We keep getting asked for a benchtop forced-air drying oven by food, soil and materials labs. They dry glassware and samples, cure resins and run heat ageing for days on end. I want us to build 1,500 a year. It should hold at least 100 litres, reach 250 °C and run from a normal 120 V, 20 A lab outlet (NEMA 5-20) on its own circuit. Everything has to fit in a space 900 wide, 850 deep and 850 mm high, stay under 110 kg, and take a second loaded oven on top. Surfaces people lean on mustn't pass 70 °C with the chamber at 250.

Three shelves, please, 15 kg on each, with at least ten heights no more than 50 mm apart. A loaded shelf must pull out 180 mm or more without tipping. The door should swing at least 180° out of the way. It must stay shut against a 150 N tug, yet open and close one-handed with no more than 50 N. Users need to set by hand how much moist air leaves, and to pass their own 5 mm probe into the chamber. If the temperature control fails, something independent has to cut the heat and keep it off until a person resets it. We'll certify to UL 61010-1 and 61010-2-010.

Parts and labour should come in around $1,300, or we can't sell it at the price these labs pay. We're a sheet-metal shop. We have no press that can draw a deep box, and our tumbler takes nothing longer than 300 mm, so think about edges.

The designer's answer:

**Where the heat, the fan and the electrics go**

I start with the chamber: 520 wide, 530 high and 440 mm deep, which is 121 L. I set the top of the range at 300 °C, so that 250 °C is not the edge of what the oven can do.

The 70 °C skin settles the insulation. With a conductivity of about 0.08 W/m·K and 10 W/m²·K from skin to room, 25 mm gives 25 + 225 × 0.1/0.41 = 80 °C. At 50 mm it is 25 + 225 × 0.1/0.725 = 56 °C. I use 50 mm ceramic fibre board, 46 mm in the door, because it can be sawn and routed and keeps the grooves and notches that the door and mounts need. Room air also passes through a 63 mm space under the top, from slots in front to slots behind.

The electrics need a cool bay 143 mm wide. Under the chamber it would lift the 746 mm top to about 890 mm, past the limit. Beside the chamber it makes the cabinet 810 mm wide. So the bay stands on the left, behind a control column, with a sheet partition between it and the heat.

The fan could sit in a side wall. From baffle to motor end it takes 190 mm, where a plain side takes about 71, so on the right the cabinet would grow to some 930 mm. On the left it would fill the electrics bay. It goes at the back. A 170 mm impeller draws air through the middle of a baffle and throws it over a ring heater. The air returns through 11.5 mm gaps round the baffle's edges, which also keep a finger out, and through rows of slots near its sides.

The outlet allows 20 A, but usually only 16 A of continuous load. A 2,100 W heater would bring the oven to 2,150 W, or 17.9 A. I take 1,900 W, or 15.8 A, of which the heater has 1,850 W, and accept a slower warm-up. About 1.6 m of 8.5 mm sheath gives 430 cm², or 4.3 W/cm².

**A chamber that grows 2.5 mm**

The liner is 1 mm 304 stainless. At 300 °C its height grows by 530 × 17×10⁻⁶ × 275 = 2.5 mm. Bolted tight, it would buckle. It therefore lies on the floor slab, and its cleats and rear standoffs hang on shoulder screws in slots that point away from the middle of its floor. A 5.5 mm shoulder in an 11 mm slot can move 2.75 mm each way. Tubes through the rear retainer have 3 mm of room all round. The door's inner pan floats in the same way, with 2 mm between it and the cool door back.

Two 35 mm tubes carry fresh air in and moist air out. A butterfly in the exhaust tube turns 90° from a knob on top. The user's probe goes in through a silicone plug with a 5 mm bore.

**A door meant to hold 150 N and open with 8**

A magnet or roller catch that holds 150 N also needs about that to open, so it fails the 50 N limit. I use a lever handle that turns a 3 mm catch behind a headed strike. The spring pulls with about 25 N at rest and 43 N with the handle turned 30°. At a 15 mm arm, and with the hand 80 mm from the pivot, that is 8 N.

In a tug, with some 32 N from the seal, the catch's arm sees 182 × 12 / 15.3 = 143 MPa of 304's 205, taken as a plain cantilever. The strike stands 37 mm from the partition. The 1 mm front frame alone would reach 182 × 37 / 16.7 = 403 MPa over a 100 mm strip and yield. A 3 mm brace brings that to 45 MPa and leads the pull into the partition.

The pivots stand 13 mm in from the cabinet's side and 40 mm in front of it, so the door swings to 210° before it meets the side.

**Shelves drawn out under load**

Each shelf slides on two 6 mm wire brackets, hooked into rails with twelve levels at 40 mm. Telescopic slides would need grease at 250 °C and a pair for every shelf. Pulled 220 mm, an evenly spread 15 kg load has its centre 40 mm in front of the front supports. A rod at the shelf's rear runs under the bracket bars and holds it down with 147 × 40/154 = 38 N. The side wires overhang 242 mm. In 8 mm wire that gives about 105 MPa. In 6 mm it would be 250 MPa, above annealed 304's 205 cold; at 250 °C about 120 is left. Stops end the pull, and raising the front lets the shelf pass them.

**Cutting the heat without the controller**

Breaker, capillary limiter, main relay, solid-state relay and heater are in series. The controller reads a Pt100 and pulses the solid-state relay. The limiter has its own bulb, opens at 330 °C and stays open until its red button is pressed. All of these but the controller's board are bought, as are the motor, heater, display, USB socket, rocker switch and glands.

**Folding it, and putting it together**

Without a drawing press, every box is a folded sheet. The cost aim keeps stainless to the chamber, the door pan, the shelves and some small working parts; the cabinet is mild steel, spot welded through lapped flanges and powder coated. The large panels are punched or laser cut, brushed free of burrs while flat, and most are then folded. The liner is one strip rolled at four coves and seam welded. Cleats and standoffs come to 12,000 of each a year, which pays for a progressive die. The liner's cleats have 20 mm walls, for longer welds; the door's are cut to 11 mm in the same die. Shelves and brackets are bent and welded wire. Handle, bezel, switch well, vent knob and cup, feet and stacking buttons are injection moulded, with even walls and draft.

The cabinet is welded and coated first, then gets its feet and column. The chamber is built outside with heater, fan, baffle and retainer, strapped into its board and slid in from behind. Test tube and damper follow. The electrics go in through a hatch in the left side, the breaker last, once the rear cover is on; then come hatch, seal and shelves. The door is hung last, and the strike is screwed in or out to set the seal's squeeze.

**What the first ovens must show**

- Volume: met, 121 L against 100.
- 250 °C: to be tested. Wall loss is about 0.7 kW even at 300 °C, against 1.85 kW of heater. The silicone door seal is the weak spot: ordinary grades last only to some 230 °C, so days at 250 need a heat-stabilised one or glass fibre, and an ageing test up to 300 °C.
- Outlet: met on rating, to be tested. 1,900/120 = 15.8 A is within the 16 A usually allowed for continuous load on a 20 A circuit. Only 20 W is spare, so the heater's plus tolerance must stay within 1 %.
- Space: met, within 900 × 850 × 850. It is 812 wide, 740 deep from handle to rear guards (780 with the cord coiled for shipping) and 756 mm high.
- Mass: met on estimate, to be weighed. It is about 99 kg, of 110 allowed, with usual ceramic fibre board, at some 270 kg/m³; 83 kg would take insulation as light as 100. This is why the big panels, apart from the base, stay at 1 mm: 1.5 mm on some 4 m² adds 16 kg.
- Stacking: to be tested. The heavier oven with 45 kg of load puts (99 + 45) × 9.81/4 = 353 N on each button if shared evenly; the chamber sits right of the middle, so the worst share has to be worked out. Each button stands over a bearer, within 28 mm of the front or rear wall.
- Skin: to be tested. Pan edges folded 22 mm deep would leave only 26 mm of board in front of them, and a warm line on the door at 25 + 225 × 0.1/0.425 = 78 °C. Folds and their cleats therefore reach 12 mm deep, which leaves 36 mm and 25 + 225 × 0.1/0.55 = 66 °C; whether the seal's seat stays straight on such shallow folds is to be tested. So is the door's skin, above all beside the handle, where the latch takes the board's place right up to the fold; above 70 °C, board must go between the two.
- Shelves: twelve levels at 40 mm (ten at 50 asked) and 220 mm of pull (180 asked), met. Whether 15 kg holds hot, spread evenly, isn't shown: the shelf's own 1.7 kg lifts the 105 MPa to about 117, against some 120 at 250 °C, so the wire's hot yield must be confirmed, or thicker wire used, and it still needs a hot test; all of it at the front edge of a drawn shelf would bend the side wires and the brackets' bars. A notice printed on the coated column's front, under the bezel, is to say that the 15 kg must be spread evenly, which is how oven shelves are usually rated; it isn't in the model yet, and the buyer has still to say if that limit will do.
- Door: 210° against 180°, met. Opening takes one hand and about 8 N of the 50 allowed; closing is estimated at 32 N and, like the 150 N tug, is to be tested.
- Vent: adjustable through 90°, met. Its spring washer presses on the cup's floor from below and pulls a clip onto it from above, which gives only about 2 × 20 N × 4.5 mm × 0.15 = 27 N·mm of friction, so whether the knob stays put is to be tested; if it slips, the washer must be stiffer.
- 5 mm probe: met, by a 5 mm plug bore and a 6 mm tube bore.
- Independent cut-out: provided, trip to be tested.
- UL 61010: to be tested.
- Cost: not costed; parts and labour must be priced against $1,300. Folded mild steel, little stainless and standard electrics serve it.
- Edges: to be checked on the first ovens. Shell, cover, hatch and door are too long for the tumbler, so all such blanks go through a brush deburring machine while flat, at a price still to be found. The cover's power opening, where hands go, needs it most.

design.py (build123d, millimetres) builds the pieces and their assembly, and ends with product, the parts list, where each made piece names the folder of its shop programs. Its other words: bodies: what moves as one, the first standing still; joins: how the copies of a body hold; joints: a tree, each at 0 in the pose drawn; stops: copies that meet at the end of a range; followers: pushed along until they touch; springs: their two ends; cables: drawn only; order: each copy with the way it comes from, and how far; show: about six seconds of the product at work; bends: pressed aside as the other moves; carries: the load of its use; yearly: how many are made in a year; spec: the ratings, loads, sizes and flows of such a product; harnesses: wires and cables with their ends, holds and runs, cut to length. Part 1 of 3:

FILE: design.py
"""Forced-air laboratory drying oven: 121 L, 300 C, 120 V, 1900 W."""
from math import cos, radians, sin, sqrt, tan

from build123d import *


# Cabinet; its panels have their origin on the floor, under its front left corner
T, BEND, THICK, PLATE_T = 1, 2, 1.5, 3  # sheet, outer bend radius, base and loaded brackets, welded plates
SNAP = T + 0.3  # room for the coated sheet behind a flange
MOULD_R, MOULD_WALL = 1.2, 2  # inside corners and wall of knob, cup and switch well
CLINCH = {3: (4.2, 6.3, 1.5), 4: (5.4, 7.9, 2)}  # clinch nuts by thread: hole, body, height
WELD_NUT = {4: (6, 9, 3.5), 5: (7, 10, 4), 8: (10.5, 14, 6.5)}  # DIN 929 by thread: hole, across flats, height
WIDTH, DEPTH, HEIGHT, FOOT = 810, 618, 720, 26
TOP, FLOOR = FOOT + HEIGHT, FOOT + THICK
RIM, BROW, SEAM, LAP = 20, 62, 2, 13  # rear flanges at sides and top, seam at the front, welded laps
BAY = 144  # the partition's face toward the electrics
AXIS_X, AXIS_Z = 478, 366  # middle of chamber and fan
VENT_COUNT, VENT_PITCH, VENT_SLOT, VENT_Z = 92, 6, (3, 30), 724
HATCH_Y, HATCH_Z, HATCH_W, HATCH_H, HATCH_GAP = 309, 387, 514, 618, 0.8
HATCH_SPAN, HATCH_EDGE = 462, 10
LEDGE_L = 420  # behind the hatch
COVER_W, COVER_H, COVER_PITCH_X, COVER_PITCH_Z, COVER_ROW = 806, 674, 145, 147, 327.5
GUARD_W, GUARD_H, GUARD_D, GUARD_SPAN = 58, 60, 21, 77
POWER_X, POWER_Y, POWER_Z, POWER_W, POWER_H = 80, DEPTH - 6, 159, 91, 194
BREAKER_Z, GLAND_Z, LIMITER_Z = 150, 81, 238
RAIL_DEPTH, HAT_H, HAT_L, BRACKET_T, BRACKET_HOLES = 65, 7.5, 50, 2, [(22, -18), (22, 18)]  # under the breaker
CORD_D, PLUG_AT, PLUG_L = 11, (350, DEPTH + 42, 298), 56
STACK_X, STACK_Y = 79, (28, DEPTH - 22)  # feet and stacking buttons
FOOT_H, BOLT_Z = FOOT - 6.8, FOOT - 10.3  # under the nut that clamps a foot to its bolt
BEARER_X, BEARER_Y, BEARER_L, BEARER_H = (STACK_X, 231, WIDTH - STACK_X), 314.5, 601, 22.5

# Column and door
COLUMN_W, FRONT_Y, RETURN = 145, -67, 22
BEZEL_Z, BEZEL_W, BEZEL_H, BEZEL_T = 553, 129, 118, 4
SCREEN_W, SCREEN_H, SCREEN_UP, USB_AT = 97, 54, 19, (-7, -46)
SWITCH_Y, SWITCH_Z, SWITCH_SINK, WELL_W, WELL_H = -34, 112, 9, 45, 55
DOOR_LEFT, DOOR_LOW, DOOR_HIGH, DOOR_T = COLUMN_W + 3, FOOT + 1, TOP - 2.5, 49
DOOR_W, DOOR_H = WIDTH - DOOR_LEFT, DOOR_HIGH - DOOR_LOW
DOOR_X, DOOR_Z, DOOR_BACK = DOOR_LEFT + DOOR_W / 2, DOOR_LOW + DOOR_H / 2, FRONT_Y + DOOR_T
PIVOT_X, PIVOT_Y, HINGE_T, DOOR_SWING = 797, -40, 5, 210
HINGE_OUTLINE = [(13, -12), (13, 93), (-29, 93), (-29, 30), (-12, -12)]  # of the cover, about the pivot
HINGE_HOLES, HINGE_PEG, HINGE_SNAP, HINGE_COVER_H = [(0, 62), (0, 82), (-18, 82)], (-17, 46), (-5, 22), 10
HANDLE_X, HANDLE_Z, HANDLE_TURN, HANDLE_L, HANDLE_H, HANDLE_WALL = 174, 403, 30, 106, 33, 2.5
CASE_T, CASE_H, CASE_L, CASE_UP, CATCH_T, CATCH_Z = 2, 44, 124, 8, 3, -42.8  # latch inside the door
STRIKE_AT, STRIKE_NECK, STRIKE_HEAD, STRIKE_HOLE, BRACE_H = (8, -32), 7, 16, 23, 100  # about the spindle
CATCH_EDGE, RAMP, RAMP_ANGLE, RAMP_Y = STRIKE_AT[0] + STRIKE_NECK / 2 + 0.3, 1, 30, (-22, -45)
POST_R, POST_D, ANCHOR_UP, SPRING_Z = 17, 4, 59, -33.5
SPRING_D, SPRING_WIRE, SPRING_L, SPRING_FREE = 9, 1.2, ANCHOR_UP - POST_D, 43  # pulls with about 25 N at rest
DOOR_RETURN, PAN_DEPTH, PAN_GAP = 20, 12, 2

# Chamber
CHAMBER_W, CHAMBER_H, CHAMBER_D, COVE = 520, 530, 440, 15
SEAL_LIP = [(-9.5, 3 - DOOR_BACK - T), (-10.5, 2.2 - DOOR_BACK - T)]  # its free tip, which the door's pan bends back by 3 of 20
RIM_Y, BAFFLE_Y, STANDOFF = -7, DOOR_BACK + T + CHAMBER_D, 51
LINER_Y = BAFFLE_Y + T + STANDOFF
RETAINER_Y, RETAINER_FOOT, RETAINER_TOP, RETAINER_RIGHT = LINER_Y + T + STANDOFF, FLOOR + BEARER_H, 682, WIDTH - RIM - 2
GROWTH = 2.5  # of liner and door pan at 300 C, for which mounts, tubes and damper have room
SLIDE_SLOT, SLIDE_PLAY = (11, 5.8), 0.2  # for the shoulder screws on which they hang
SEAL_TAB, TAB_PITCH, TAB_OUT = (10, 12, 2.8), 160, 15  # lanced from the front frame: width, length, step
AIR_GAP = 11.5  # round the baffle: it clears the rails and keeps a finger out
WOOL, STRAP_Y, CLEAT_REACH, CLEAT_SPAN = 50, (110, 420), 26, 400
WOOL_Y, WOOL_L, PACK_W, PACK_H = (RETAINER_Y + T) / 2, RETAINER_Y - T, CHAMBER_W + 2 * (T + WOOL), CHAMBER_H + 2 * (T + WOOL)
DOOR_WOOL = (DOOR_W - 2 * (DOOR_RETURN + 1), DOOR_H - 2 * (T + PLATE_T), DOOR_T - 3 * T)
GROOVE_W, GROOVE_DEPTH, POCKET_D, POCKET_DEPTH = 6, PAN_DEPTH - 2, 14, 5  # in the door's wool, for the pan's walls and nuts
SIDE_NOTCHES = [(-CLEAT_SPAN / 2, 26, 24, WOOL), (CLEAT_SPAN / 2, 26, 24, WOOL), (0, BRACE_H + 14, 13, 33)]  # for cleats and strike: place, width, reach, depth
LATCH_NOTCH = (HANDLE_Z + CASE_UP - DOOR_Z, CASE_L + 40, 47, DOOR_WOOL[2])
TUBE_D, EXHAUST_UP, INLET_UP, TUBE_END, TUBE_HOLE = 35, 226, -242, DEPTH + 4, 45
SLEEVE_D, SLEEVE_L = 14, STANDOFF + 2 * T
PROBE_Y, PROBE_TAP, PROBE_TAIL = RETAINER_Y + 5, 10, 30
PORT_Y, PORT_BORE, PORT_HOLE = 211, 5, 8.4
DAMPER_Y, CUP_D, CUP_DEPTH, KNOB_D, ROD_D, DAMPER_TURN = 542, 77, 22, 31, 6, 90
CUP_FLOOR, CUP_HOLE, ARM_W, ARM_ROOT = TOP - CUP_DEPTH, CUP_D - 9, 8, 2 - CUP_DEPTH
HEATER_R, HEATER_D, HEATER_OFF, HEATER_BEND = (110, 150), 8.5, 29, 15
IMPELLER_R, IMPELLER_Y, BLADES, BLADE_H, BLADE_ROOT = 85, LINER_Y - 17, 8, 22, 48
MOTOR_OFF, MOTOR_SPAN, WHEEL_D = 22, 72, 60
MOTOR_Y = RETAINER_Y + T + MOTOR_OFF
SHOULDER = MOTOR_Y - IMPELLER_Y - 1.6
RAIL_Y, RAIL_H, LEVELS, LEVEL_PITCH, LEVELS_UP, HOOK_SLOT = (30, 390), 11, 12, 40, 12, (6.6, 8.5)
WIRE_D, HOOK_TAIL, HOOK_ANGLE, HOOK_CRANK, HOOK_DROP, HOOK_LEAN, BAR_IN = 6, 8, 70, 12, 36, 11, 24
HOOK_X, HOOK_SEAT = 2.45, 8.9  # the centre of a hook's first bend, before the rail's web and over the slot's end
SHELF_W, SHELF_D, SHELF_Y, SHELF_PULL, SHELF_LEVELS = 473, 404, 210, 220, (2, 5, 8)
FRAME_D, DECK_D, STOP_D, STOP_L, DECK_COUNT, DECK_PITCH, CROSS_Y = 8, 3, 4, 10, 18, 25, (-80, 45)
TILT_Y, TILT_PLAY, TILT_ANGLE = SHELF_D / 2 - FRAME_D, 1, 75

# Turned pieces: outlines as (radius, z) from an end inward, grooves as (diameter, from, to), flats as (from, to, height over the axis)
PIN_L = 13
PIN_SPIGOT, PIN_TIP = [(3.15, -HINGE_T), (3.45, 0.3 - HINGE_T), (3.45, 0), (3.95, 0)], [(3, PIN_L), (3.95, PIN_L - 1)]
CASE_BACK, SPINDLE_D, SPINDLE_TIP = -T - CASE_H, 12, HANDLE_H - 3
SPINDLE_END = CASE_BACK - 3
SPINDLE_JOURNAL, SPINDLE_HEAD = [(3.45, SPINDLE_END), (3.95, SPINDLE_END + 0.5), (3.95, CATCH_Z), (SPINDLE_D / 2, CATCH_Z)], [(5.5, SPINDLE_TIP), (SPINDLE_D / 2, SPINDLE_TIP - 0.5)]
SPINDLE_GROOVE, SPINDLE_FLATS = (6, CASE_BACK - 0.85, CASE_BACK - 0.05), [(CATCH_Z - 2, CATCH_Z + CATCH_T + 0.2, 4.5), (6, 18, 4.5)]
STRIKE_THREAD, STRIKE_CATCH = 12, -FRONT_Y + CATCH_Z + CATCH_T + 0.05
STRIKE_TIP = STRIKE_CATCH + 9
STRIKE_SHANK, STRIKE_NOSE = [(3.2, -STRIKE_THREAD), (4, 0.8 - STRIKE_THREAD), (4, 9), (STRIKE_HEAD / 2, 9)], [(2, STRIKE_TIP), (STRIKE_HEAD / 2, STRIKE_CATCH + 1.5)]
STRIKE_GROOVES, STRIKE_FLATS = [(6.2, 6.5, 9), (STRIKE_NECK, 15, STRIKE_CATCH)], [(8, 16, 6.5)]
TEST_D, TEST_BORE, TEST_L = 10, 6, TOP - 13 - AXIS_Z - CHAMBER_H / 2 - T
TEST_FOOT, TEST_HEAD = ([(3.7, z + s * length), (4, z + s * (length - 0.3)), (4, z), (TEST_D / 2, z)] for z, s, length in ((0, -1, 5), (TEST_L, 1, 8)))
ROD_HIGH, ROD_DISC, CLIP_GROOVES = CUP_DEPTH - 2, AXIS_Z + EXHAUST_UP + 1 - CUP_FLOOR, (0, -3.3)
ROD_LOW, ROD_KNURL = ROD_DISC - 13, 14
ROD_FLATS = [(ROD_KNURL - 2, ROD_HIGH + 1, 1.5), (ROD_LOW - 1, ROD_DISC + 15.3, 0)]

# Electrics on the partition, as (y, z)
BOARD_AT, BOARD_W, BOARD_H, BOARD_T, BOARD_OFF = (200, 480), 140, 100, 1.6, 10
SINK_AT, SINK_L, SINK_H, SINK_SPAN, SSR_SPAN = (410, 500), 120, 32, 118, 47.6
RELAY_AT, RELAY_SPAN, BLOCK_AT, STUD_AT, CAPACITOR_AT = (410, 370), 44, (400, 220), (440, 110), (505, 560)
GROMMETS, BRIDGE = [(578, 430), (578, 604)], (22, 6, 4)
BRIDGES = {"mains": (480, 200, 0), "heater": (490, 310, 90), "rear": (520, 430, 0), "fan": (330, 418, 0), "drives": (270, 390, 0), "feed": (300, 220, 0), "switch": (100, 170, 0),
           "riser": (310, 310, 90), "column": (70, 540, 0), "sensor": (300, 604, 0), "probe": (520, 604, 0)}  # for cable ties, with their angles

# What clicks inside the bought breaker, rocker switch and limiter: round-nosed plungers on coil springs
PLUNGER = {"Breaker": (12, 20), "Rocker": (3, 5.5), "Limiter": (4, 9)}  # diameter, length behind the nose's centre
COIL = {"Breaker": (1.5, 5, 18, 17), "Rocker": (0.4, 10, 9, 7.5), "Limiter": (0.4, 4.5, 8, 6.5)}  # wire, active coils, free and fitted length
TRUNNIONS = {"Breaker": (4, 35.6), "Rocker": (1.5, 22)}  # diameter, length over both
UNIT_PLAY, SHEAR_MODULUS = 0.1, 79000
TOGGLE_Z, TOGGLE_TURN, DEAD_CENTRE, CAM_L, CAM_R = 62, 50, 35, 8, 3  # the toggle's pivot over the rail, its swing, and its cam
CAM_Y = [CAM_L * sin(radians(DEAD_CENTRE - turn)) for turn in (0, TOGGLE_TURN)]  # off and on
BREAKER_NOSE = CAM_L * cos(radians(DEAD_CENTRE)) + sqrt((CAM_R + PLUNGER["Breaker"][0] / 2) ** 2 - CAM_Y[0] ** 2)  # under the toggle's pivot
ROCKER_UP, ROCKER_TILT, ROCKER_NOSE, POLE_X, STEM_W, STEM_L, RIDGE_ANGLE, CONTACT_T = 1, 8, 12, 5.5, 5, 10, 25, 0.8
SWING_Y = STEM_L * sin(radians(ROCKER_TILT)) + STEM_W / 2 * cos(radians(ROCKER_TILT))  # of the rocker's stems, to either side
RIDGE_Z = ROCKER_UP - (PLUNGER["Rocker"][0] / 2 + ROCKER_NOSE * cos(radians(ROCKER_TILT + RIDGE_ANGLE))) / cos(radians(RIDGE_ANGLE))
RIDGE = [(y, RIDGE_Z - abs(y) * tan(radians(RIDGE_ANGLE))) for y in (-SWING_Y, 0, SWING_Y)]  # the top of a contact blade
RESET_TRAVEL, RESET_CLICK, RESET_NECK, CONE_D, CONE_TOP, CONE_EDGE, CONE_END, CONE_ANGLE = 2, 1.5, 5, 8, -3, -6, -9, 25
CONE = [(CONE_D / 2 - (CONE_EDGE - z) * tan(radians(CONE_ANGLE)), z) for z in (CONE_EDGE - RESET_CLICK, CONE_END)]  # where the plunger rests on it, and its end

RIGHT, LEFT, BACK, FRONT, UP, DOWN = (Vector(v) for v in [(1, 0, 0), (-1, 0, 0), (0, 1, 0), (0, -1, 0), (0, 0, 1), (0, 0, -1)])
ON, UNDER = (Align.CENTER, Align.CENTER, Align.MIN), (Align.CENTER, Align.CENTER, Align.MAX)
CUT, PM = Mode.SUBTRACT, (-1, 1)


def at(way, x, y, z):
    """An upright place whose z axis points that way."""
    return Plane((x, y, z), x_dir=RIGHT if way.Z else UP.cross(way), z_dir=way).location


def on_axis(y, u=0, v=0, way=FRONT):
    return at(way, AXIS_X + u, y, AXIS_Z + v)


def on_partition(spot, off=0):
    return at(LEFT, BAY - off, *spot)


def grid(w, h):
    return [(i * w / 2, j * h / 2) for j in PM for i in PM]


def lifted(places, by):
    return [p * Pos(0, 0, by) for p in places]


def behind(places, t=T):
    """The same places on the far side of the sheet, looking the other way."""
    return [p * Pos(0, 0, -t) * Rot(180, 0, 0) for p in places]


# Places that several pieces share
STACK = [(x, y) for y in STACK_Y for x in (STACK_X, WIDTH - STACK_X)]
COVER_TOP, COVER_LOW = ([at(BACK, WIDTH / 2 + (i - 2.5) * COVER_PITCH_X, DEPTH, AXIS_Z + s * COVER_ROW) for i in range(6)] for s in (1, -1))
COVER_SIDES = [at(BACK, x, DEPTH, AXIS_Z + (i - 2) * COVER_PITCH_Z) for x in (9, WIDTH - 9) for i in range(5)]
COVER_SCREWS = COVER_TOP + COVER_SIDES + COVER_LOW
PORTS = [(0, EXHAUST_UP), (0, INLET_UP)]
GUARDS = [on_axis(DEPTH + T, *p, BACK) for p in PORTS]
GUARD_SCREWS = [g * Pos(s * GUARD_SPAN / 2, 0) for g in GUARDS for s in PM]
HATCH_HOLES = [(s * HATCH_SPAN / 2, HATCH_H / 2 - HATCH_EDGE) for s in PM]
LUGS = [at(LEFT, T, HATCH_Y + y, HATCH_Z + z) * Rot(0, 0, 180 * (z < 0)) for y, z in grid(HATCH_SPAN, HATCH_H - 2 * HATCH_EDGE)]
LEDGES = [at(LEFT, T, HATCH_Y + s * HATCH_W / 2, HATCH_Z) * Rot(0, 0, 90) for s in PM] + [at(LEFT, T, HATCH_Y, HATCH_Z + HATCH_H / 2)]
BRACKET = on_partition((POWER_Y - RAIL_DEPTH - HAT_H, BREAKER_Z))
RAIL_SCREWS = [BRACKET * Pos(*p) for p in BRACKET_HOLES]
BREAKER_AT, LIMITER_AT, GLAND_AT = (at(BACK, POWER_X, POWER_Y - y, z) for y, z in [(RAIL_DEPTH, BREAKER_Z), (0, LIMITER_Z), (0, GLAND_Z)])
COLUMN = at(FRONT, COLUMN_W / 2, FRONT_Y, FOOT + HEIGHT / 2)
COLUMN_SCREWS = [at(BACK, COLUMN_W / 2 + x, 0, FOOT + HEIGHT / 2 + z) for x, z in grid(COLUMN_W - 28, 560)]
BEZEL, SWITCH = at(FRONT, COLUMN_W / 2, FRONT_Y, BEZEL_Z), at(LEFT, 0, SWITCH_Y, SWITCH_Z)
TOGGLE, ROCKER_AT = BREAKER_AT * Pos(0, 0, TOGGLE_Z), SWITCH * Pos(0, 0, ROCKER_UP - SWITCH_SINK)
BREAKER_BORE = at(DOWN, 0, 0, TOGGLE_Z - BREAKER_NOSE)  # bores lie in their units, from a plunger's nose toward its spring
LIMITER_BORE = Pos(RIGHT.rotate(Axis.Y, CONE_ANGLE) * PLUNGER["Limiter"][0] / 2) * at(RIGHT, CONE[0][0], 0, CONE[0][1])
ROCKER_BORES = [Rot(ROCKER_TILT, 0, 0) * Pos(s * POLE_X, 0, -ROCKER_NOSE) for s in PM]
NOSES = {"Breaker": [BREAKER_AT * BREAKER_BORE], "Rocker": [ROCKER_AT * bore for bore in ROCKER_BORES], "Limiter": [LIMITER_AT * LIMITER_BORE]}
COIL_SEATS = {name: lifted(places, PLUNGER[name][1]) for name, places in NOSES.items()}
RETURN_SEAT = LIMITER_AT * at(DOWN, 0, 0, CONE_END)
SCREEN_BOSSES = [(x, SCREEN_UP + y) for x, y in grid(114, 62)]
USB_BOSSES = [(USB_AT[0] + s * 15, USB_AT[1]) for s in PM]
DOOR, LATCH = at(FRONT, DOOR_X, FRONT_Y, DOOR_Z), at(FRONT, HANDLE_X, FRONT_Y, HANDLE_Z)
DOOR_SCREWS = [at(BACK, DOOR_X + x, DOOR_BACK, DOOR_Z + z) for x, z in grid(DOOR_W - 24, 220) + grid(DOOR_W - 24, 660)]
PAN, PAN_AT = on_axis(DOOR_BACK + T, way=BACK), (DOOR_X - AXIS_X, AXIS_Z - DOOR_Z)
PAN_POCKETS = [(PAN_AT[0] + u, PAN_AT[1] + v) for u, v in grid(CHAMBER_W + 2 * CLEAT_REACH, CLEAT_SPAN)]
STRIKE = at(FRONT, HANDLE_X + STRIKE_AT[0], 0, HANDLE_Z + STRIKE_AT[1])
POSTS = [(-POST_R, 0), (-POST_R, ANCHOR_UP)]
HINGE_TOP, HINGE_LOW = ([at(way, PIVOT_X + x, PIVOT_Y + y, z) for x, y in HINGE_HOLES] for way, z in ((UP, TOP), (DOWN, FOOT)))
CLEATS = [face * Pos(u, v) * Rot(0, 0, 180 * (u < 0)) for face, w in ((on_axis(T), CHAMBER_W + 2 * T), (PAN * Pos(0, 0, -T), CHAMBER_W)) for u, v in grid(w, CLEAT_SPAN)]  # of liner and pan
CLEAT_SCREWS = [c * Pos(CLEAT_REACH, 0) for c in CLEATS]
LINER_FOOT = on_axis(0, 0, -CHAMBER_H / 2)  # stays where it is as the liner grows
SEAL_TABS = [on_axis(0) * Rot(0, 0, 90 * i) * Pos(k * TAB_PITCH, -size / 2 - TAB_OUT) for i, size in enumerate((CHAMBER_H, CHAMBER_W) * 2) for k in (-1, 0, 1)]
BAFFLE_SPOTS, RETAINER_SPOTS, PROBES = grid(360, 320), grid(400, 400), [(-70, 238), (-130, 238)]
STANDOFFS = [on_axis(LINER_Y, *p) for p in BAFFLE_SPOTS] + [on_axis(LINER_Y + T, *p, BACK) for p in RETAINER_SPOTS]
STANDOFF_SCREWS, PROBE_SEATS = lifted(STANDOFFS[4:], STANDOFF), [on_axis(PROBE_Y, *p, BACK) for p in PROBES]
MOTOR_SCREWS = [on_axis(MOTOR_Y, *p, BACK) for p in grid(MOTOR_SPAN, MOTOR_SPAN)]
HEATER_LEGS = [(-r, HEATER_BEND) for r in HEATER_R]
BACK_WOOL_HOLES = {TEST_D: PROBES, SLEEVE_D: [(0, 0)], 32: HEATER_LEGS, TUBE_D: PORTS, 44: [(u - 8, v) for u, v in RETAINER_SPOTS]}
RETAINER_SIDE = [at(LEFT, BAY + T, RETAINER_Y + 12, z) for z in (110, 640)]
RETAINER_LOW = [at(UP, x, RETAINER_Y + 12, RETAINER_FOOT) for x in BEARER_X[1:]]
CAPACITOR = on_partition(CAPACITOR_AT) * Rot(0, 0, 90)
BOARD_HOLES = grid(BOARD_W - 10, BOARD_H - 10)
BOARD_POSTS = [on_partition(BOARD_AT) * Pos(*p) for p in BOARD_HOLES]
SINK_HOLES, SSR_HOLES = grid(SINK_SPAN, SINK_L - 30), [(s * SSR_SPAN / 2, 0) for s in PM]
SINK_SCREWS = [on_partition(SINK_AT) * Pos(*p) for p in SINK_HOLES]
RELAY_SCREWS = [on_partition(RELAY_AT) * Pos(0, s * RELAY_SPAN / 2) for s in PM]
BLOCK_SCREWS = [on_partition(BLOCK_AT) * Pos(0, s * 31) for s in PM]
PARTITION_NUTS = [*SINK_SCREWS, *RELAY_SCREWS, *BLOCK_SCREWS, *RAIL_SCREWS, CAPACITOR]
TIES = {name: on_partition((y, z)) * Rot(0, 0, angle) for name, (y, z, angle) in BRIDGES.items()}
DAMPER = Pos(AXIS_X, DAMPER_Y)
DISC = at(BACK, AXIS_X, DAMPER_Y + T, CUP_FLOOR + ROD_DISC)
DISC_HOLES = [(0, s * 6) for s in PM]
RAIL_X = CHAMBER_W / 2 - RAIL_H + T / 2  # the middle of the rails' webs
HOOK_Z = [AXIS_Z + LEVELS_UP + (level - (LEVELS - 1) / 2) * LEVEL_PITCH - HOOK_SLOT[1] / 2 + HOOK_SEAT for level in SHELF_LEVELS]
SHELVES = [Pos(AXIS_X, SHELF_Y, z - HOOK_DROP + (WIRE_D + FRAME_D) / 2) for z in HOOK_Z]
STOP_Y = [RAIL_Y[0] - SHELF_Y + pull + s * (WIRE_D + STOP_L + 1) / 2 for s, pull in zip(PM, (0, SHELF_PULL))]
NUT_SEATS = {  # clinch nuts M4
    "Base-1": behind(COVER_LOW, THICK), "Bearer-2": behind(RETAINER_LOW[:1], THICK), "Bearer-3": behind(RETAINER_LOW[1:], THICK), "Shell-1": behind(COVER_TOP + COVER_SIDES),
    "Partition-1": behind(PARTITION_NUTS), "Rear cover-1": behind(GUARD_SCREWS), "Column-1": behind(COLUMN_SCREWS),
    "Door skin-1": behind(DOOR_SCREWS), "Retainer-1": behind(RETAINER_SIDE), "Motor bracket-1": behind(MOTOR_SCREWS, THICK)}
# Earth leads from the partition to what is screwed on: tab there, tab on the partition, length. The door holds nothing electric and lies behind earthed sheet
BONDS = {
    "Retainer": (on_axis(RETAINER_Y + T, -260, 0, BACK), on_partition((560, 370)), 330), "Rear cover": (at(FRONT, 45, DEPTH, 440), on_partition((540, 500)), 240),
    "Hatch": (at(RIGHT, T, 200, 130), on_partition((300, 110)), 300), "Column": (at(LEFT, COLUMN_W - T, -45, 175), on_partition((110, 100)), 250)}


# Features
def block(low, high, mode=Mode.ADD):
    with Locations(low):
        Box(*(Vector(high) - Vector(low)), align=Align.MIN, mode=mode)


def rod(d, low, high, mode=Mode.ADD):
    with Locations((0, 0, low)):
        Cylinder(d / 2, high - low, align=ON, mode=mode)


def hexagon(across, low, high, mode=Mode.ADD):
    with BuildPart() as prism:
        with BuildSketch(Plane.XY.offset(low)):
            RegularPolygon(across / 2, 6, major_radius=False)
        extrude(amount=high - low)
    add(prism.part, mode=mode)


def turned(*outline, mode=Mode.ADD):
    """Revolves an outline of (radius, z) about the z axis."""
    with BuildPart() as ring:
        with BuildSketch(Plane.XZ):
            Polygon(*outline, align=None)
        revolve(axis=Axis.Z)
    add(ring.part, mode=mode)


def circles(shape, *radii):
    return [edge for edge in shape.edges().filter_by(GeomType.CIRCLE) if any(abs(edge.radius - r) < 0.01 for r in radii)]


def groove(d, low, high):
    turned((d / 2, low), (20, low), (20, high), (d / 2, high), mode=CUT)


def flats(spans, *ways):
    for low, high, height in spans:
        with Locations(*[at(way, *(way * height + UP * (low + high) / 2)) for way in ways]):
            Box(20, high - low, 10, align=ON, mode=CUT)


def holes(places, d, reach=4):
    with Locations(*places):
        Cylinder(d / 2, 2 * reach, mode=CUT)


def nut_holes(places, d=4):
    holes(places, CLINCH[d][0])


def pierce(place, sketch, reach=2):
    extrude(place * sketch, reach, both=True, mode=CUT)


def slots(length, width, across, up, pitch, upright=False):
    with BuildSketch() as field:
        with GridLocations(*pitch, across, up):
            SlotOverall(length, width, rotation=90 * upright)
    return field.sketch


def slide_slots(places, still):
    """Slots that point away from the place that stays still, so that what is screwed to them can grow."""
    for place in places:
        away = place.position - still.position
        pierce(Plane(place.position, x_dir=(away.X, 0, away.Z), z_dir=FRONT).location, slots(*SLIDE_SLOT, 1, 1, (0, 0)))


def pressed_strip(top, width, t=T):
    """A strip that is cut along its sides and pressed out of the sheet; top is its upper face, as (x, z)."""
    with BuildPart() as strip:
        with BuildSketch(Plane.XZ):
            Polygon(*top, *[(x, z - t) for x, z in top[::-1]], align=None)
        extrude(amount=width / 2, both=True)
    return strip.part


def window(w, h, r=0):
    with BuildSketch() as opening:
        RectangleRounded(w, h, r) if r else Rectangle(w, h)
    return opening.sketch


def flange(start, end, way, height, t=T, past=0):
    """A wall bent that way at an inside radius of t. start to end is its outer corner, with the sheet on the left; its flat runs on past both ends."""
    along = Vector(end) - Vector(start)
    plane = Plane(start, x_dir=way.cross(along), z_dir=along)
    with BuildPart() as wall:
        with BuildSketch(plane):
            with Locations((2 * t, 2 * t)):
                Circle(2 * t)
                Circle(t, mode=CUT)
            Rectangle(2 * t, 2 * t, align=Align.MIN, mode=Mode.INTERSECT)
        extrude(amount=along.length)
        with Locations(plane):
            block((0, 2 * t, -past), (t, height, along.length + past))
    add(wall.part)


def tray(w, h, height, sides=0, ends=0, t=T, shut=False):
    """A sheet w x h with its outer face on z = 0 and walls toward -z. sides (left, right) and ends: 0 open, True a wall, else the width of its lip, + inward, - outward."""
    x, y = w / 2 - 2 * t * bool(sides), h / 2 - 2 * t * bool(ends)
    block((-x, -y, -t), (x, y, 0))
    for out, half, run, lip in [(s * RIGHT, w / 2, y, sides) for s in PM] + [(s * BACK, h / 2, x, ends) for s in PM]:
        along, corner = out.cross(UP), out * half
        if lip:
            flange(corner - along * run, corner + along * run, DOWN, height - 2 * t * (lip is not True), t, shut * (2 * t if out.X else t - 0.2))
        if lip is True or not lip:
            continue
        run -= ends if out.X and ends > 1 else 0
        corner += DOWN * height - out * t * (lip < 0)
        way = along * run * (1 if lip > 0 else -1)
        flange(corner - way, corner + way, -out if lip > 0 else out, abs(lip) + t * (lip < 0), t)


def wire(path, d):
    with BuildPart() as bent:
        with BuildSketch(Plane(path @ 0, z_dir=path % 0)):
            Circle(d / 2)
        sweep(path=path)
    return bent.part


# Cabinet
def make_shell():
    rear = DEPTH - BEND
    with BuildPart() as shell:
        block((BEND, SEAM, TOP - T), (WIDTH - BEND, rear, TOP))
        flange((0, SEAM, TOP), (0, rear, TOP), DOWN, HEIGHT)
        flange((WIDTH, rear, TOP), (WIDTH, SEAM, TOP), DOWN, HEIGHT)
        flange((RIM + 0.5, DEPTH, TOP), (WIDTH - RIM - 0.5, DEPTH, TOP), DOWN, BROW)
        flange((0, DEPTH, FOOT), (0, DEPTH, TOP - BEND), RIGHT, RIM)
        flange((WIDTH, DEPTH, TOP - BEND), (WIDTH, DEPTH, FOOT), LEFT, RIM)
        pierce(at(LEFT, 0, HATCH_Y, HATCH_Z), window(HATCH_W, HATCH_H))
        pierce(at(BACK, AXIS_X, DEPTH, VENT_Z), slots(*VENT_SLOT[::-1], VENT_COUNT, 1, (VENT_PITCH, 0), True))
        holes([(x, y, TOP) for x, y in STACK], 14)
        holes([(AXIS_X, PORT_Y, TOP)], 11)
        holes([(AXIS_X, DAMPER_Y, TOP)], CUP_HOLE)
        holes([(AXIS_X - CUP_HOLE / 2, DAMPER_Y, TOP)], 4)  # keys the cup
        pierce(Pos(AXIS_X, DAMPER_Y, TOP), window(ARM_W + 1, CUP_HOLE + 5))  # for its snap arms
        holes(HINGE_TOP, 5.5)
        nut_holes(COVER_TOP + COVER_SIDES)
    return shell.part


def make_base():
    left, right, bend, high = T, WIDTH - T, 2 * THICK, 22
    with BuildPart() as base:
        block((left + bend, T + bend, FOOT), (right - bend, DEPTH - bend, FLOOR))
        flange((left + bend, T, FOOT), (right - bend, T, FOOT), UP, high, THICK)
        flange((right, LAP + 1, FOOT), (right, DEPTH - bend, FOOT), UP, high, THICK)
        flange((WIDTH - RIM - 0.5, DEPTH, FOOT), (RIM + 0.5, DEPTH, FOOT), UP, high, THICK)
        flange((left, DEPTH - bend, FOOT), (left, LAP + 1, FOOT), UP, high, THICK)
        pierce(Pos(26, DEPTH / 2, FOOT), slots(26, 5, 1, 34, (0, 12)))  # cooling air for the electrics; the floor under them is shut
        holes([(x, y, FOOT) for x, y in STACK], 9)
        holes(HINGE_LOW, 5.5)
        nut_holes(COVER_LOW)
    return base.part


def make_bearer():  # stiffens base and top under feet, chamber and stacking buttons
    with BuildPart() as bearer:
        tray(32, BEARER_L, BEARER_H, sides=-12, t=THICK)
        nut_holes([(0, RETAINER_Y + 12 - BEARER_Y)])
    return bearer.part


def make_foot_plate():  # spreads a foot's load inside its bearer
    with BuildPart() as plate:
        extrude(window(27, 36, 3), PLATE_T)
        holes([(0, 0)], WELD_NUT[8][0])
    return plate.part


def make_strike_brace():  # leads a pull on the door into the partition
    with BuildPart() as brace:
        block((BAY + T - STRIKE.position.X + 2 * PLATE_T, -BRACE_H / 2, -PLATE_T), (16, BRACE_H / 2, 0))
        flange((BAY + T - STRIKE.position.X, -BRACE_H / 2, 0), (BAY + T - STRIKE.position.X, BRACE_H / 2, 0), DOWN, 80, PLATE_T)
        holes([(0, 0)], WELD_NUT[8][0])
    return brace.part


def make_front_frame():
    left, right, top = T, WIDTH - T, TOP - T
    with BuildPart() as frame:
        block((left + BEND, 0, FOOT), (right - BEND, T, top - BEND))
        flange((left + BEND, 0, top), (right - BEND, 0, top), BACK, LAP)
        flange((right, 0, top - BEND), (right, 0, FOOT), BACK, LAP)
        flange((left, 0, FOOT), (left, 0, top - BEND), BACK, LAP)
        pierce(at(FRONT, AXIS_X, 0, VENT_Z), slots(*VENT_SLOT[::-1], VENT_COUNT, 1, (VENT_PITCH, 0), True))
        pierce(on_axis(0), window(CHAMBER_W + 10, CHAMBER_H + 10))  # the liner stands clear of it
        for z in (BEZEL_Z - 10, SWITCH_Z + 30):  # for the cables to display and switch
            pierce(at(FRONT, COLUMN_W / 2, 0, z), window(90, 130))
        holes(COLUMN_SCREWS, 4.5)
        slide_slots(CLEAT_SCREWS[:4], LINER_FOOT)
        holes([STRIKE], 9)
        width, length, step = SEAL_TAB
        for place in SEAL_TABS:  # the seal's flange is tucked under them
            pierce(place, window(width, length))
            add(place * Rot(0, 0, 90) * pressed_strip([(-length / 2, 0), (step - length / 2, step), (length / 2 - 0.4 * step, step)], width))
    return frame.part


def make_partition():
    top, rear = TOP - T, POWER_Y - BEND
    with BuildPart() as wall:
        block((BAY, T + BEND, FLOOR + BEND), (BAY + T, rear, top - BEND))
        flange((BAY, T, top - 6), (BAY, T, STRIKE.position.Z + BRACE_H / 2 + 5), RIGHT, 16)
        flange((BAY, T, STRIKE.position.Z - BRACE_H / 2 - 5), (BAY, T, FLOOR + 24), RIGHT, 16)
        flange((BAY, 8, FLOOR), (BAY, RETAINER_Y - 4, FLOOR), RIGHT, 16)
        flange((BAY, rear, top), (BAY, LAP + 3, top), RIGHT, 16)
        holes(RETAINER_SIDE, 4.5)
        holes([on_partition(g) for g in GROMMETS], 25)
        holes([on_partition(STUD_AT)], 4)
        nut_holes(PARTITION_NUTS)
        nut_holes(BOARD_POSTS, 3)
        length, width, height = BRIDGE
        for place in TIES.values():
            pierce(place, window(length, width))
            add(place * pressed_strip([(-length / 2, 0), (height - length / 2, height), (length / 2 - height, height), (length / 2, 0)], width))
    return wall.part


def make_power_panel():
    with BuildPart() as panel:
        with Locations(at(BACK, (T + BAY) / 2, POWER_Y, POWER_Z + 2)):
            tray(BAY - T, POWER_H + 22, 20, sides=True)
        pierce(at(BACK, POWER_X, POWER_Y, BREAKER_Z), window(36.5, 46))
        holes([GLAND_AT], 20.5)
        holes([LIMITER_AT], 12.5)
    return panel.part


def make_breaker_bracket():  # unscrewed through the hatch, it brings the breaker's clamp screws into the open
    with BuildPart() as bracket:
        block((2 * BRACKET_T, -28, 0), (32, 28, BRACKET_T))
        flange((0, 28, 0), (0, -28, 0), UP, BAY - POWER_X + HAT_L / 2, BRACKET_T)
        holes(BRACKET_HOLES, 4.5)
    return bracket.part


def make_rear_cover():
    with BuildPart() as cover:
        block(((WIDTH - COVER_W) / 2, DEPTH, AXIS_Z - COVER_H / 2), ((WIDTH + COVER_W) / 2, DEPTH + T, AXIS_Z + COVER_H / 2))
        pierce(on_axis(DEPTH), slots(30, 3, 4, 21, (33, 6)))
        pierce(at(BACK, 78, DEPTH, 609), slots(60, 5, 1, 13, (0, 10)))
        pierce(at(BACK, POWER_X, DEPTH, POWER_Z), window(POWER_W, POWER_H, 4))
        holes(COVER_SCREWS, 4.5)
        holes(GUARDS, TUBE_HOLE)
        nut_holes(GUARD_SCREWS)
    return cover.part


def make_port_guard():
    with BuildPart() as guard:
        tray(GUARD_W, GUARD_H, GUARD_D, sides=-16, ends=True)
        holes([(0, 0), *PolarLocations(8.2, 6, 30).local_locations, *PolarLocations(16.2, 12).local_locations], 6.4)
        holes([at(RIGHT, s * GUARD_W / 2, 10 * k, -GUARD_D / 2) for s in PM for k in range(-2, 3)], 5)
        holes([(s * GUARD_SPAN / 2, 0, -GUARD_D) for s in PM], 4.5)
        holes([at(BACK, 0, -GUARD_H / 2, -GUARD_D / 2)], 5)  # for the tie of the cord
    return guard.part


def make_hatch():
    with BuildPart() as hatch:
        with BuildSketch():
            RectangleRounded(HATCH_W - 2 * HATCH_GAP, HATCH_H - 2 * HATCH_GAP, 1)
        extrude(amount=-T)
        with Locations(*HATCH_HOLES):
            CounterSinkHole(2.65, 3.35, counter_sink_angle=90)
    return hatch.part


def make_hatch_tongue():  # hooks behind the wall; its fold stiffens the hatch's lower edge
    half = LEDGE_L / 2 - 5
    with BuildPart() as tongue:
        block((-half, -14, -T), (half, 14 - BEND, 0))
        flange((-half, 14, 0), (half, 14, 0), DOWN, 12)
    return tongue.part


def make_hatch_ledge():  # half behind the wall, half behind the hatch
    with BuildPart() as ledge:
        extrude(window(LEDGE_L, 2 * LAP, 3), -T)
    return ledge.part


def make_hatch_lug():
    with BuildPart() as lug:
        with BuildSketch():
            with Locations((0, HATCH_EDGE + 3)):
                RectangleRounded(36, 46, 3)
        extrude(amount=-PLATE_T)
        CounterSinkHole(CLINCH[3][0] / 2, 2.6, counter_sink_angle=90)
    return lug.part


def make_stacking_button():
    with BuildPart() as button:
        with BuildSketch(Plane.XZ):
            with BuildLine():
                Polyline((10, 2.5), (12.5, 2.5), (13.2, 1.8), (13.25, 0), (6.95, 0), (6.95, -SNAP), (7.3, -SNAP - 0.3), (6.7, -4), (5.4, -4), (5.2, 3))
                TangentArc((0, 5), (5.2, 3), tangent=(1, 0))
                Line((0, 5), (0, 7.5))
                TangentArc((0, 7.5), (10, 2.5), tangent=(1, 0))
            make_face()
        revolve(axis=Axis.Z)
    return button.part


def make_foot():  # its hollow goes over a stacking button; it holds a bolt by the head
    with BuildPart() as foot:
        turned((10.6, 0), (13.8, 0), (13.4, 8), (10.8, 10.5), (10.5, FOOT_H - 1), (9.5, FOOT_H), (4.2, FOOT_H), (4.2, BOLT_Z), (0, BOLT_Z), (0, 8.5), (8.4, 8.5), (10.3, 6.5))
        with BuildSketch(Plane.XY.offset(BOLT_Z)):
            RegularPolygon(6.55, 6, major_radius=False)
        extrude(amount=8 - BOLT_Z, taper=-0.6, mode=CUT)
    return foot.part


# Column
def make_column():
    with BuildPart() as column:
        with Locations(COLUMN):
            tray(COLUMN_W, HEIGHT, -FRONT_Y, sides=RETURN, ends=True, shut=True)
        pierce(BEZEL * Pos(0, SCREEN_UP), window(103, 68))
        pierce(BEZEL * Pos(*USB_AT), window(20, 12))
        holes([BEZEL * Pos(*p) for p in SCREEN_BOSSES + USB_BOSSES], 6.5)
        pierce(SWITCH, window(WELL_W, WELL_H))
        pierce(BEZEL * Pos(0, SCREEN_UP, FRONT_Y), window(COLUMN_W - 18, 90))  # lets the display in
        nut_holes(COLUMN_SCREWS)
    return column.part


def make_bezel():
    with BuildPart() as bezel:
        extrude(window(BEZEL_W, BEZEL_H, 7), BEZEL_T, taper=3)
        fillet(bezel.faces().sort_by(Axis.Z)[-1].edges(), 1.2)
        extrude(window(BEZEL_W - 4, BEZEL_H - 4, 5), BEZEL_T - 2, mode=CUT)
        extrude(Pos(0, SCREEN_UP, 1) * window(SCREEN_W - 2, SCREEN_H - 2, 1), BEZEL_T, taper=-20, mode=CUT)
        extrude(Pos(0, -20, BEZEL_T - 0.5) * window(SCREEN_W + 2, 19, 3), 1, mode=CUT)
        pierce(Pos(*USB_AT, BEZEL_T), window(13.5, 6.5, 1), 3)
        with Locations(*SCREEN_BOSSES, *USB_BOSSES):
            turned((1.15, -6), (2.85, -6), (3, BEZEL_T - 2), (1.05, BEZEL_T - 2))
    return bezel.part


def make_switch_well():
    with BuildPart() as well:
        extrude(window(WELL_W + 5, WELL_H + 5, 2.5), 1.5)
        extrude(window(WELL_W - 0.2, WELL_H - 0.2, 3.8), SWITCH_SINK + MOULD_WALL, DOWN, taper=1)
        extrude(Pos(0, 0, 1.5) * window(WELL_W - 4, WELL_H - 4, 1.8), SWITCH_SINK + 1.5, DOWN, taper=2, mode=CUT)
        underside, floor = well.faces().filter_by(Plane.XY).sort_by(Axis.Z)[:2]
        fillet(floor.edges(), MOULD_R)
        fillet(underside.edges(), MOULD_R + MOULD_WALL)
        pierce(Pos(0, 0, -SWITCH_SINK), window(22.2, 30.2), 3)
        with BuildSketch(Plane.XZ):  # barbs behind the sheet
            Polygon((WELL_W / 2 - 1, -SNAP), (WELL_W / 2 + 0.7, -SNAP), (WELL_W / 2 + 0.7, -SNAP - 0.4), (WELL_W / 2 - 1, -6), align=None)
            mirror(about=Plane.YZ)
        extrude(amount=6, both=True)
    return well.part


# Door
def make_door_skin():
    with BuildPart() as skin:
        with Locations(DOOR):
            tray(DOOR_W, DOOR_H, DOOR_T, sides=DOOR_RETURN, ends=True, shut=True)
        holes([LATCH], 16.5)
        holes([(PIVOT_X, PIVOT_Y, z) for z in (DOOR_LOW, DOOR_HIGH)], 10.5)
        nut_holes(DOOR_SCREWS)
    return skin.part


def make_door_back():  # the cool frame round the pan; its two folds go inside the skin's top and bottom
    x, y, z, run = DOOR_W / 2 - 4, DOOR_BACK + T, DOOR_H / 2 - T - 0.4, DOOR_WOOL[0] / 2
    with BuildPart() as back:
        block((DOOR_X - x, DOOR_BACK, DOOR_Z - z + BEND), (DOOR_X + x, y, DOOR_Z + z - BEND))
        for s in PM:
            flange((DOOR_X + s * run, y, DOOR_Z + s * z), (DOOR_X - s * run, y, DOOR_Z + s * z), FRONT, 10)
        pierce(PAN, window(CHAMBER_W + 2 * PAN_GAP, CHAMBER_H + 2 * PAN_GAP, 1))
        holes(DOOR_SCREWS, 4.5)
        slide_slots(CLEAT_SCREWS[4:], PAN)
        holes([STRIKE * Pos(-2, 0, -DOOR_BACK)], STRIKE_HOLE + 1)
    return back.part


def make_door_pan():  # hot all over and free to grow; its folds keep the seal's seat straight
    with BuildPart() as pan:
        tray(CHAMBER_W, CHAMBER_H, PAN_DEPTH, sides=True, ends=True, shut=True)
    return pan.part

def make_pivot_plate():  # carries the bush inside the door, and leads the door's weight into its side wall
    wall = WIDTH - T - PIVOT_X
    with BuildPart() as plate:
        block((-44, -12, -PLATE_T), (wall - 2 * PLATE_T, 12, 0))
        flange((wall, 12, 0), (wall, -12, 0), DOWN, 30, PLATE_T)
        holes([(0, 0)], 10)
    return plate.part


def hinge_outline(inset, radius):
    with BuildSketch() as outline:
        Polygon(*HINGE_OUTLINE, align=None)
        if inset:
            offset(amount=-inset, kind=Kind.INTERSECTION)
        fillet(outline.vertices(), radius)
    return outline.sketch


def make_hinge_plate():
    with BuildPart() as plate:
        extrude(hinge_outline(3, 3), HINGE_T)
        holes(HINGE_HOLES, 5.5, HINGE_T)
        holes([(0, 0), HINGE_PEG], 7, HINGE_T)
        with Locations(at(DOWN, *HINGE_SNAP, 0)):
            CounterSinkHole(7, 9, counter_sink_angle=90)
    return plate.part


def make_hinge_backing():
    with BuildPart() as plate:
        extrude(Pos(-9, 72) * window(34, 36, 3), PLATE_T)
        holes(HINGE_HOLES, WELD_NUT[5][0])
    return plate.part


def make_hinge_pin():
    with BuildPart() as pin:
        turned((0, -HINGE_T), *PIN_SPIGOT, *PIN_TIP[::-1], (0, PIN_L))
    return pin.part


def make_hinge_cover():
    roof = HINGE_COVER_H - 1.6
    with BuildPart() as cover:
        extrude(hinge_outline(0, 5), HINGE_COVER_H, taper=2)
        fillet(cover.faces().sort_by(Axis.Z)[-1].edges(), 1.5)
        extrude(hinge_outline(2, 3), roof, taper=2, mode=CUT)
        with Locations(HINGE_PEG):  # locates it on the hinge plate
            turned((2.2, 1), (3.1, 1), (3.3, 1.5), (3.4, roof), (2.1, roof))
        with Locations(HINGE_SNAP):  # its bead snaps into the plate's countersink
            turned((5.9, 0.2), (6.8, 0.2), (7.25, 1.2), (7.25, 1.75), (7.05, 1.95), (7.05, HINGE_T), (7.5, roof), (5.8, roof))
    return cover.part


def handle_body(inset):
    """The handle less so much of its wall, solid down to the door."""
    with BuildPart() as body:
        with BuildSketch() as outline:
            Polygon((11, 20), (-11, 20), (-14, 8), (-14, -17), (-11, -HANDLE_L), (11, -HANDLE_L), (14, -17), (14, 8), align=None)
            if inset:
                offset(amount=-inset, kind=Kind.INTERSECTION)
            fillet(outline.vertices(), 5 - inset)
        extrude(amount=HANDLE_H + 1, taper=2)
        with BuildSketch(Plane.YZ):
            crown = [(22, HANDLE_H - 9), (13, HANDLE_H), (-12, HANDLE_H), (-18, HANDLE_H - 3), (10 - HANDLE_L, HANDLE_H - 9), (-1 - HANDLE_L, HANDLE_H - 14)]
            Polygon(*[(y, z - inset) for y, z in crown], (-1 - HANDLE_L, 0), (22, 0), align=None)
        extrude(amount=20, both=True, mode=Mode.INTERSECT)
    return body.part


def handle_gap():
    """Room for the fingers, between grip and door."""
    with BuildPart() as gap:
        with BuildSketch(Plane.YZ):
            Polygon((-17, -20), (-17, 0), (-18, 17), (-21, 20), (-HANDLE_L - 5, 14), (-HANDLE_L - 9, -20), align=None)
        extrude(amount=60, both=True)
    return gap.part


def make_handle():
    with BuildPart() as handle:
        add(handle_body(0))
        add(handle_body(HANDLE_WALL), mode=CUT)
        with BuildSketch(Plane.YZ):  # the hub's lower wall
            Polygon((-18, 0), (-14.6, 0), (-14.2, HANDLE_H - 3), (-18.5, HANDLE_H - 3.5), align=None)
        extrude(amount=12, both=True)
        with BuildSketch(Plane.XY.offset(HANDLE_H)):  # ribs in the grip
            with GridLocations(8, 0, 2, 1), Locations((0, -57)):
                Rectangle(1.9, 80)
        add(extrude(amount=-20, taper=0.6, mode=Mode.PRIVATE) & handle_body(1))
        add(handle_gap(), mode=CUT)
        block((-20, -25, 0), (20, 25, 0.5), CUT)
        turned((0, -3), (7.7, -3), (8, -2), (8, 0), (8.3, HANDLE_H - 2), (0, HANDLE_H - 2))  # runs in the door's skin
        add(make_spindle(), mode=CUT)
    return handle.part


def make_spindle():  # one square is moulded into the handle, the other drives the catch
    with BuildPart() as spindle:
        turned((0, SPINDLE_END), *SPINDLE_JOURNAL, *SPINDLE_HEAD[::-1], (0, SPINDLE_TIP))
        groove(*SPINDLE_GROOVE)
        flats(SPINDLE_FLATS, RIGHT, LEFT, FRONT, BACK)
    return spindle.part


def make_latch_case():
    with BuildPart() as case:
        with Locations(at(DOWN, 7.5, CASE_UP, CASE_BACK)):
            tray(60, CASE_L, CASE_H, ends=-16, t=CASE_T)
        web = Pos(0, 0, -CASE_H)
        holes([web], 8.1)
        holes([web * Pos(STRIKE_AT[0] - 2, STRIKE_AT[1])], STRIKE_HOLE)
        holes([web * Pos(*POSTS[1])], POST_D)
        with BuildSketch(Plane.XY.offset(-CASE_H)):  # its ends stop the handle
            SlotArc(CenterArc((0, 0), POST_R, 180 + 0.85, HANDLE_TURN - 1.7, mode=Mode.PRIVATE), POST_D + 0.5)
        extrude(amount=2, both=True, mode=CUT)
    return case.part


def make_catch():
    with BuildPart() as catch:
        with BuildSketch() as plate:
            Polygon((-22, 5), (-22, -5), (-6, -12), (CATCH_EDGE, -18), (CATCH_EDGE, -41), (22, -41), (22, -14), (11, 11), (-8, 11), align=None)
            fillet(plate.vertices(), 3)
            add(Circle(6.1, mode=Mode.PRIVATE) & window(9.2, 9.2), mode=CUT)
            with Locations(POSTS[0]):
                Circle(POST_D / 2, mode=CUT)
        extrude(amount=CATCH_T)
        with Locations(Pos(CATCH_EDGE, 0, CATCH_T - RAMP) * Rot(0, -RAMP_ANGLE, 0)):  # leads it in behind the strike's head
            block((-2, RAMP_Y[1], 0), (4, RAMP_Y[0], 3), CUT)
    return catch.part


def make_strike():
    with BuildPart() as strike:
        turned((0, -STRIKE_THREAD), *STRIKE_SHANK, *STRIKE_NOSE[::-1], (0, STRIKE_TIP))
        for cut in STRIKE_GROOVES:
            groove(*cut)
        flats(STRIKE_FLATS, RIGHT, LEFT)
    return strike.part


def make_latch_spring():
    with BuildPart() as spring:
        rod(SPRING_D, 0, SPRING_L)
        rod(SPRING_D - 2 * SPRING_WIRE, 0, SPRING_L, CUT)
    return spring.part


def make_door_seal():
    rim = -RIM_Y
    slot = [(0.05, 0), (0.05, 1.5), (0.3, 2.3), (0.05, 3.1), (0.05, rim), (0.95, rim), (0.95, 5.6), (0.7, 4.8), (0.95, 4), (0.95, 0)]
    section = [(-1.5, 0), *slot, (17, 0), (17, 1), (15, 2), (3, 2), (2.6, rim + 2), (1, rim + 2.5), *SEAL_LIP, (-1.5, rim + 2)]
    with BuildPart() as seal:
        with BuildSketch(Plane.XZ):
            Polygon(*[(CHAMBER_W / 2 + u, z) for u, z in section], align=None)
        sweep(path=window(CHAMBER_W, CHAMBER_H, COVE).wire())
    return seal.part


# Chamber: pieces about the fan's axis, z toward the door
def make_liner():
    with BuildPart() as liner:
        extrude(window(CHAMBER_W + 2 * T, CHAMBER_H + 2 * T, COVE + T) - window(CHAMBER_W, CHAMBER_H, COVE), RIM_Y - LINER_Y)
        holes([at(BACK, 0, CHAMBER_H / 2, RIM_Y - PORT_Y)], PORT_HOLE)
    return liner.part


def make_liner_back():  # lies on the liner's edge for a corner seam
    with BuildPart() as back:
        extrude(window(CHAMBER_W + 2 * T, CHAMBER_H + 2 * T, COVE + T), -T)
        for spots, d in ([(0, 0)], SLEEVE_D), (PORTS, TUBE_D), (PROBES, TEST_D):
            holes(spots, d + 0.2)
        holes(HEATER_LEGS, 14.5)
    return back.part


def make_cleat(wall=20):
    with BuildPart() as cleat:
        block((BEND, -10, -T), (CLEAT_REACH + 8, 10, 0))
        flange((0, -10, 0), (0, 10, 0), DOWN, wall)
        holes([(CLEAT_REACH, 0)], WELD_NUT[4][0])
    return cleat.part


def make_pan_cleat():  # no deeper in the door than the pan's folds
    return make_cleat(PAN_DEPTH - T)


def make_standoff():  # a thin Z that passes little heat
    with BuildPart() as bracket:
        block((-8, -10, STANDOFF - T), (8, 10, STANDOFF))
        flange((10, 10, STANDOFF), (10, -10, STANDOFF), DOWN, STANDOFF - BEND)
        flange((9, -10, 0), (9, 10, 0), RIGHT, 15)
        holes([(0, 0, STANDOFF)], WELD_NUT[4][0])
    return bracket.part


def make_inlet_duct():  # leads fresh air to the fan's eye
    with BuildPart() as duct:
        tray(60, CHAMBER_H / 2 - 31, 11, sides=-12)
    return duct.part


def make_inlet_tube():
    with BuildPart() as tube:
        rod(TUBE_D, 0, TUBE_END - LINER_Y)
        rod(TUBE_D - 2 * T, 0, TUBE_END - LINER_Y, CUT)
    return tube.part


def make_exhaust_tube():
    with BuildPart() as tube:
        add(make_inlet_tube())
        holes([at(BACK, 0, TUBE_D / 2, DAMPER_Y - LINER_Y)], ROD_D + 0.3)  # one bearing, in which the rod can lean
    return tube.part


def make_shaft_sleeve():  # keeps the fan's draught off the wool
    return make_washer(SLEEVE_D - 2 * T, SLEEVE_D, SLEEVE_L)


def make_probe_tube():  # tapped M8 x 1 for a gland
    with BuildPart() as tube:
        rod(TEST_D, LINER_Y - PROBE_Y, 0)
        for d, depth in (TEST_BORE, PROBE_Y - LINER_Y), (7, PROBE_TAP + 3), (8, PROBE_TAP):
            rod(d, -depth, 0, CUT)
    return tube.part


def make_baffle():
    with BuildPart() as baffle:
        tray(CHAMBER_W - 2 * AIR_GAP, CHAMBER_H - 2 * AIR_GAP, 12, sides=True)
        holes([p for p in GridLocations(11, 11, 13, 13).local_locations if p.position.length < 70], 8)
        for s in PM:
            pierce(Pos(s * 215, 0), slots(30, 6, 1, 23, (0, LEVEL_PITCH / 2)))
        holes(BAFFLE_SPOTS, 4.5)
        holes(PROBES, 5 + 2 * GROWTH)
    return baffle.part


def make_rail():
    with BuildPart() as rail:
        tray(22, CHAMBER_H - 2 * COVE - 4, RAIL_H, sides=-11)
        pierce(Pos(0, LEVELS_UP), slots(*HOOK_SLOT[::-1], 1, LEVELS, (0, LEVEL_PITCH), True))
    return rail.part


def make_heater_clip():
    with BuildPart() as clip:
        block((HEATER_R[0] - 12, BEND, 0), (HEATER_R[1] + 12, 16, T))
        flange((HEATER_R[0] - 12, 0, 0), (HEATER_R[1] + 12, 0, 0), UP, HEATER_OFF + 7)
        pierce(at(FRONT, sum(HEATER_R) / 2, 0, HEATER_OFF + 10), slots(20 + HEATER_D + 0.3, HEATER_D + 0.3, 2, 1, (HEATER_R[1] - HEATER_R[0], 0), True))
    return clip.part


def make_impeller():
    with BuildPart() as arm:
        block((0, 2 * THICK, 0), (IMPELLER_R, 15, THICK))
        flange((BLADE_ROOT, 0, 0), (IMPELLER_R, 0, 0), UP, BLADE_H, THICK)
    with BuildPart() as impeller:
        rod(2 * BLADE_ROOT - 16, 0, THICK)
        with PolarLocations(0, BLADES):
            add(arm.part)
        with BuildSketch():
            Circle(3.05)
            with Locations((0, 3.05)):
                Rectangle(8, 2, mode=CUT)
        extrude(amount=THICK, mode=CUT)
    return impeller.part
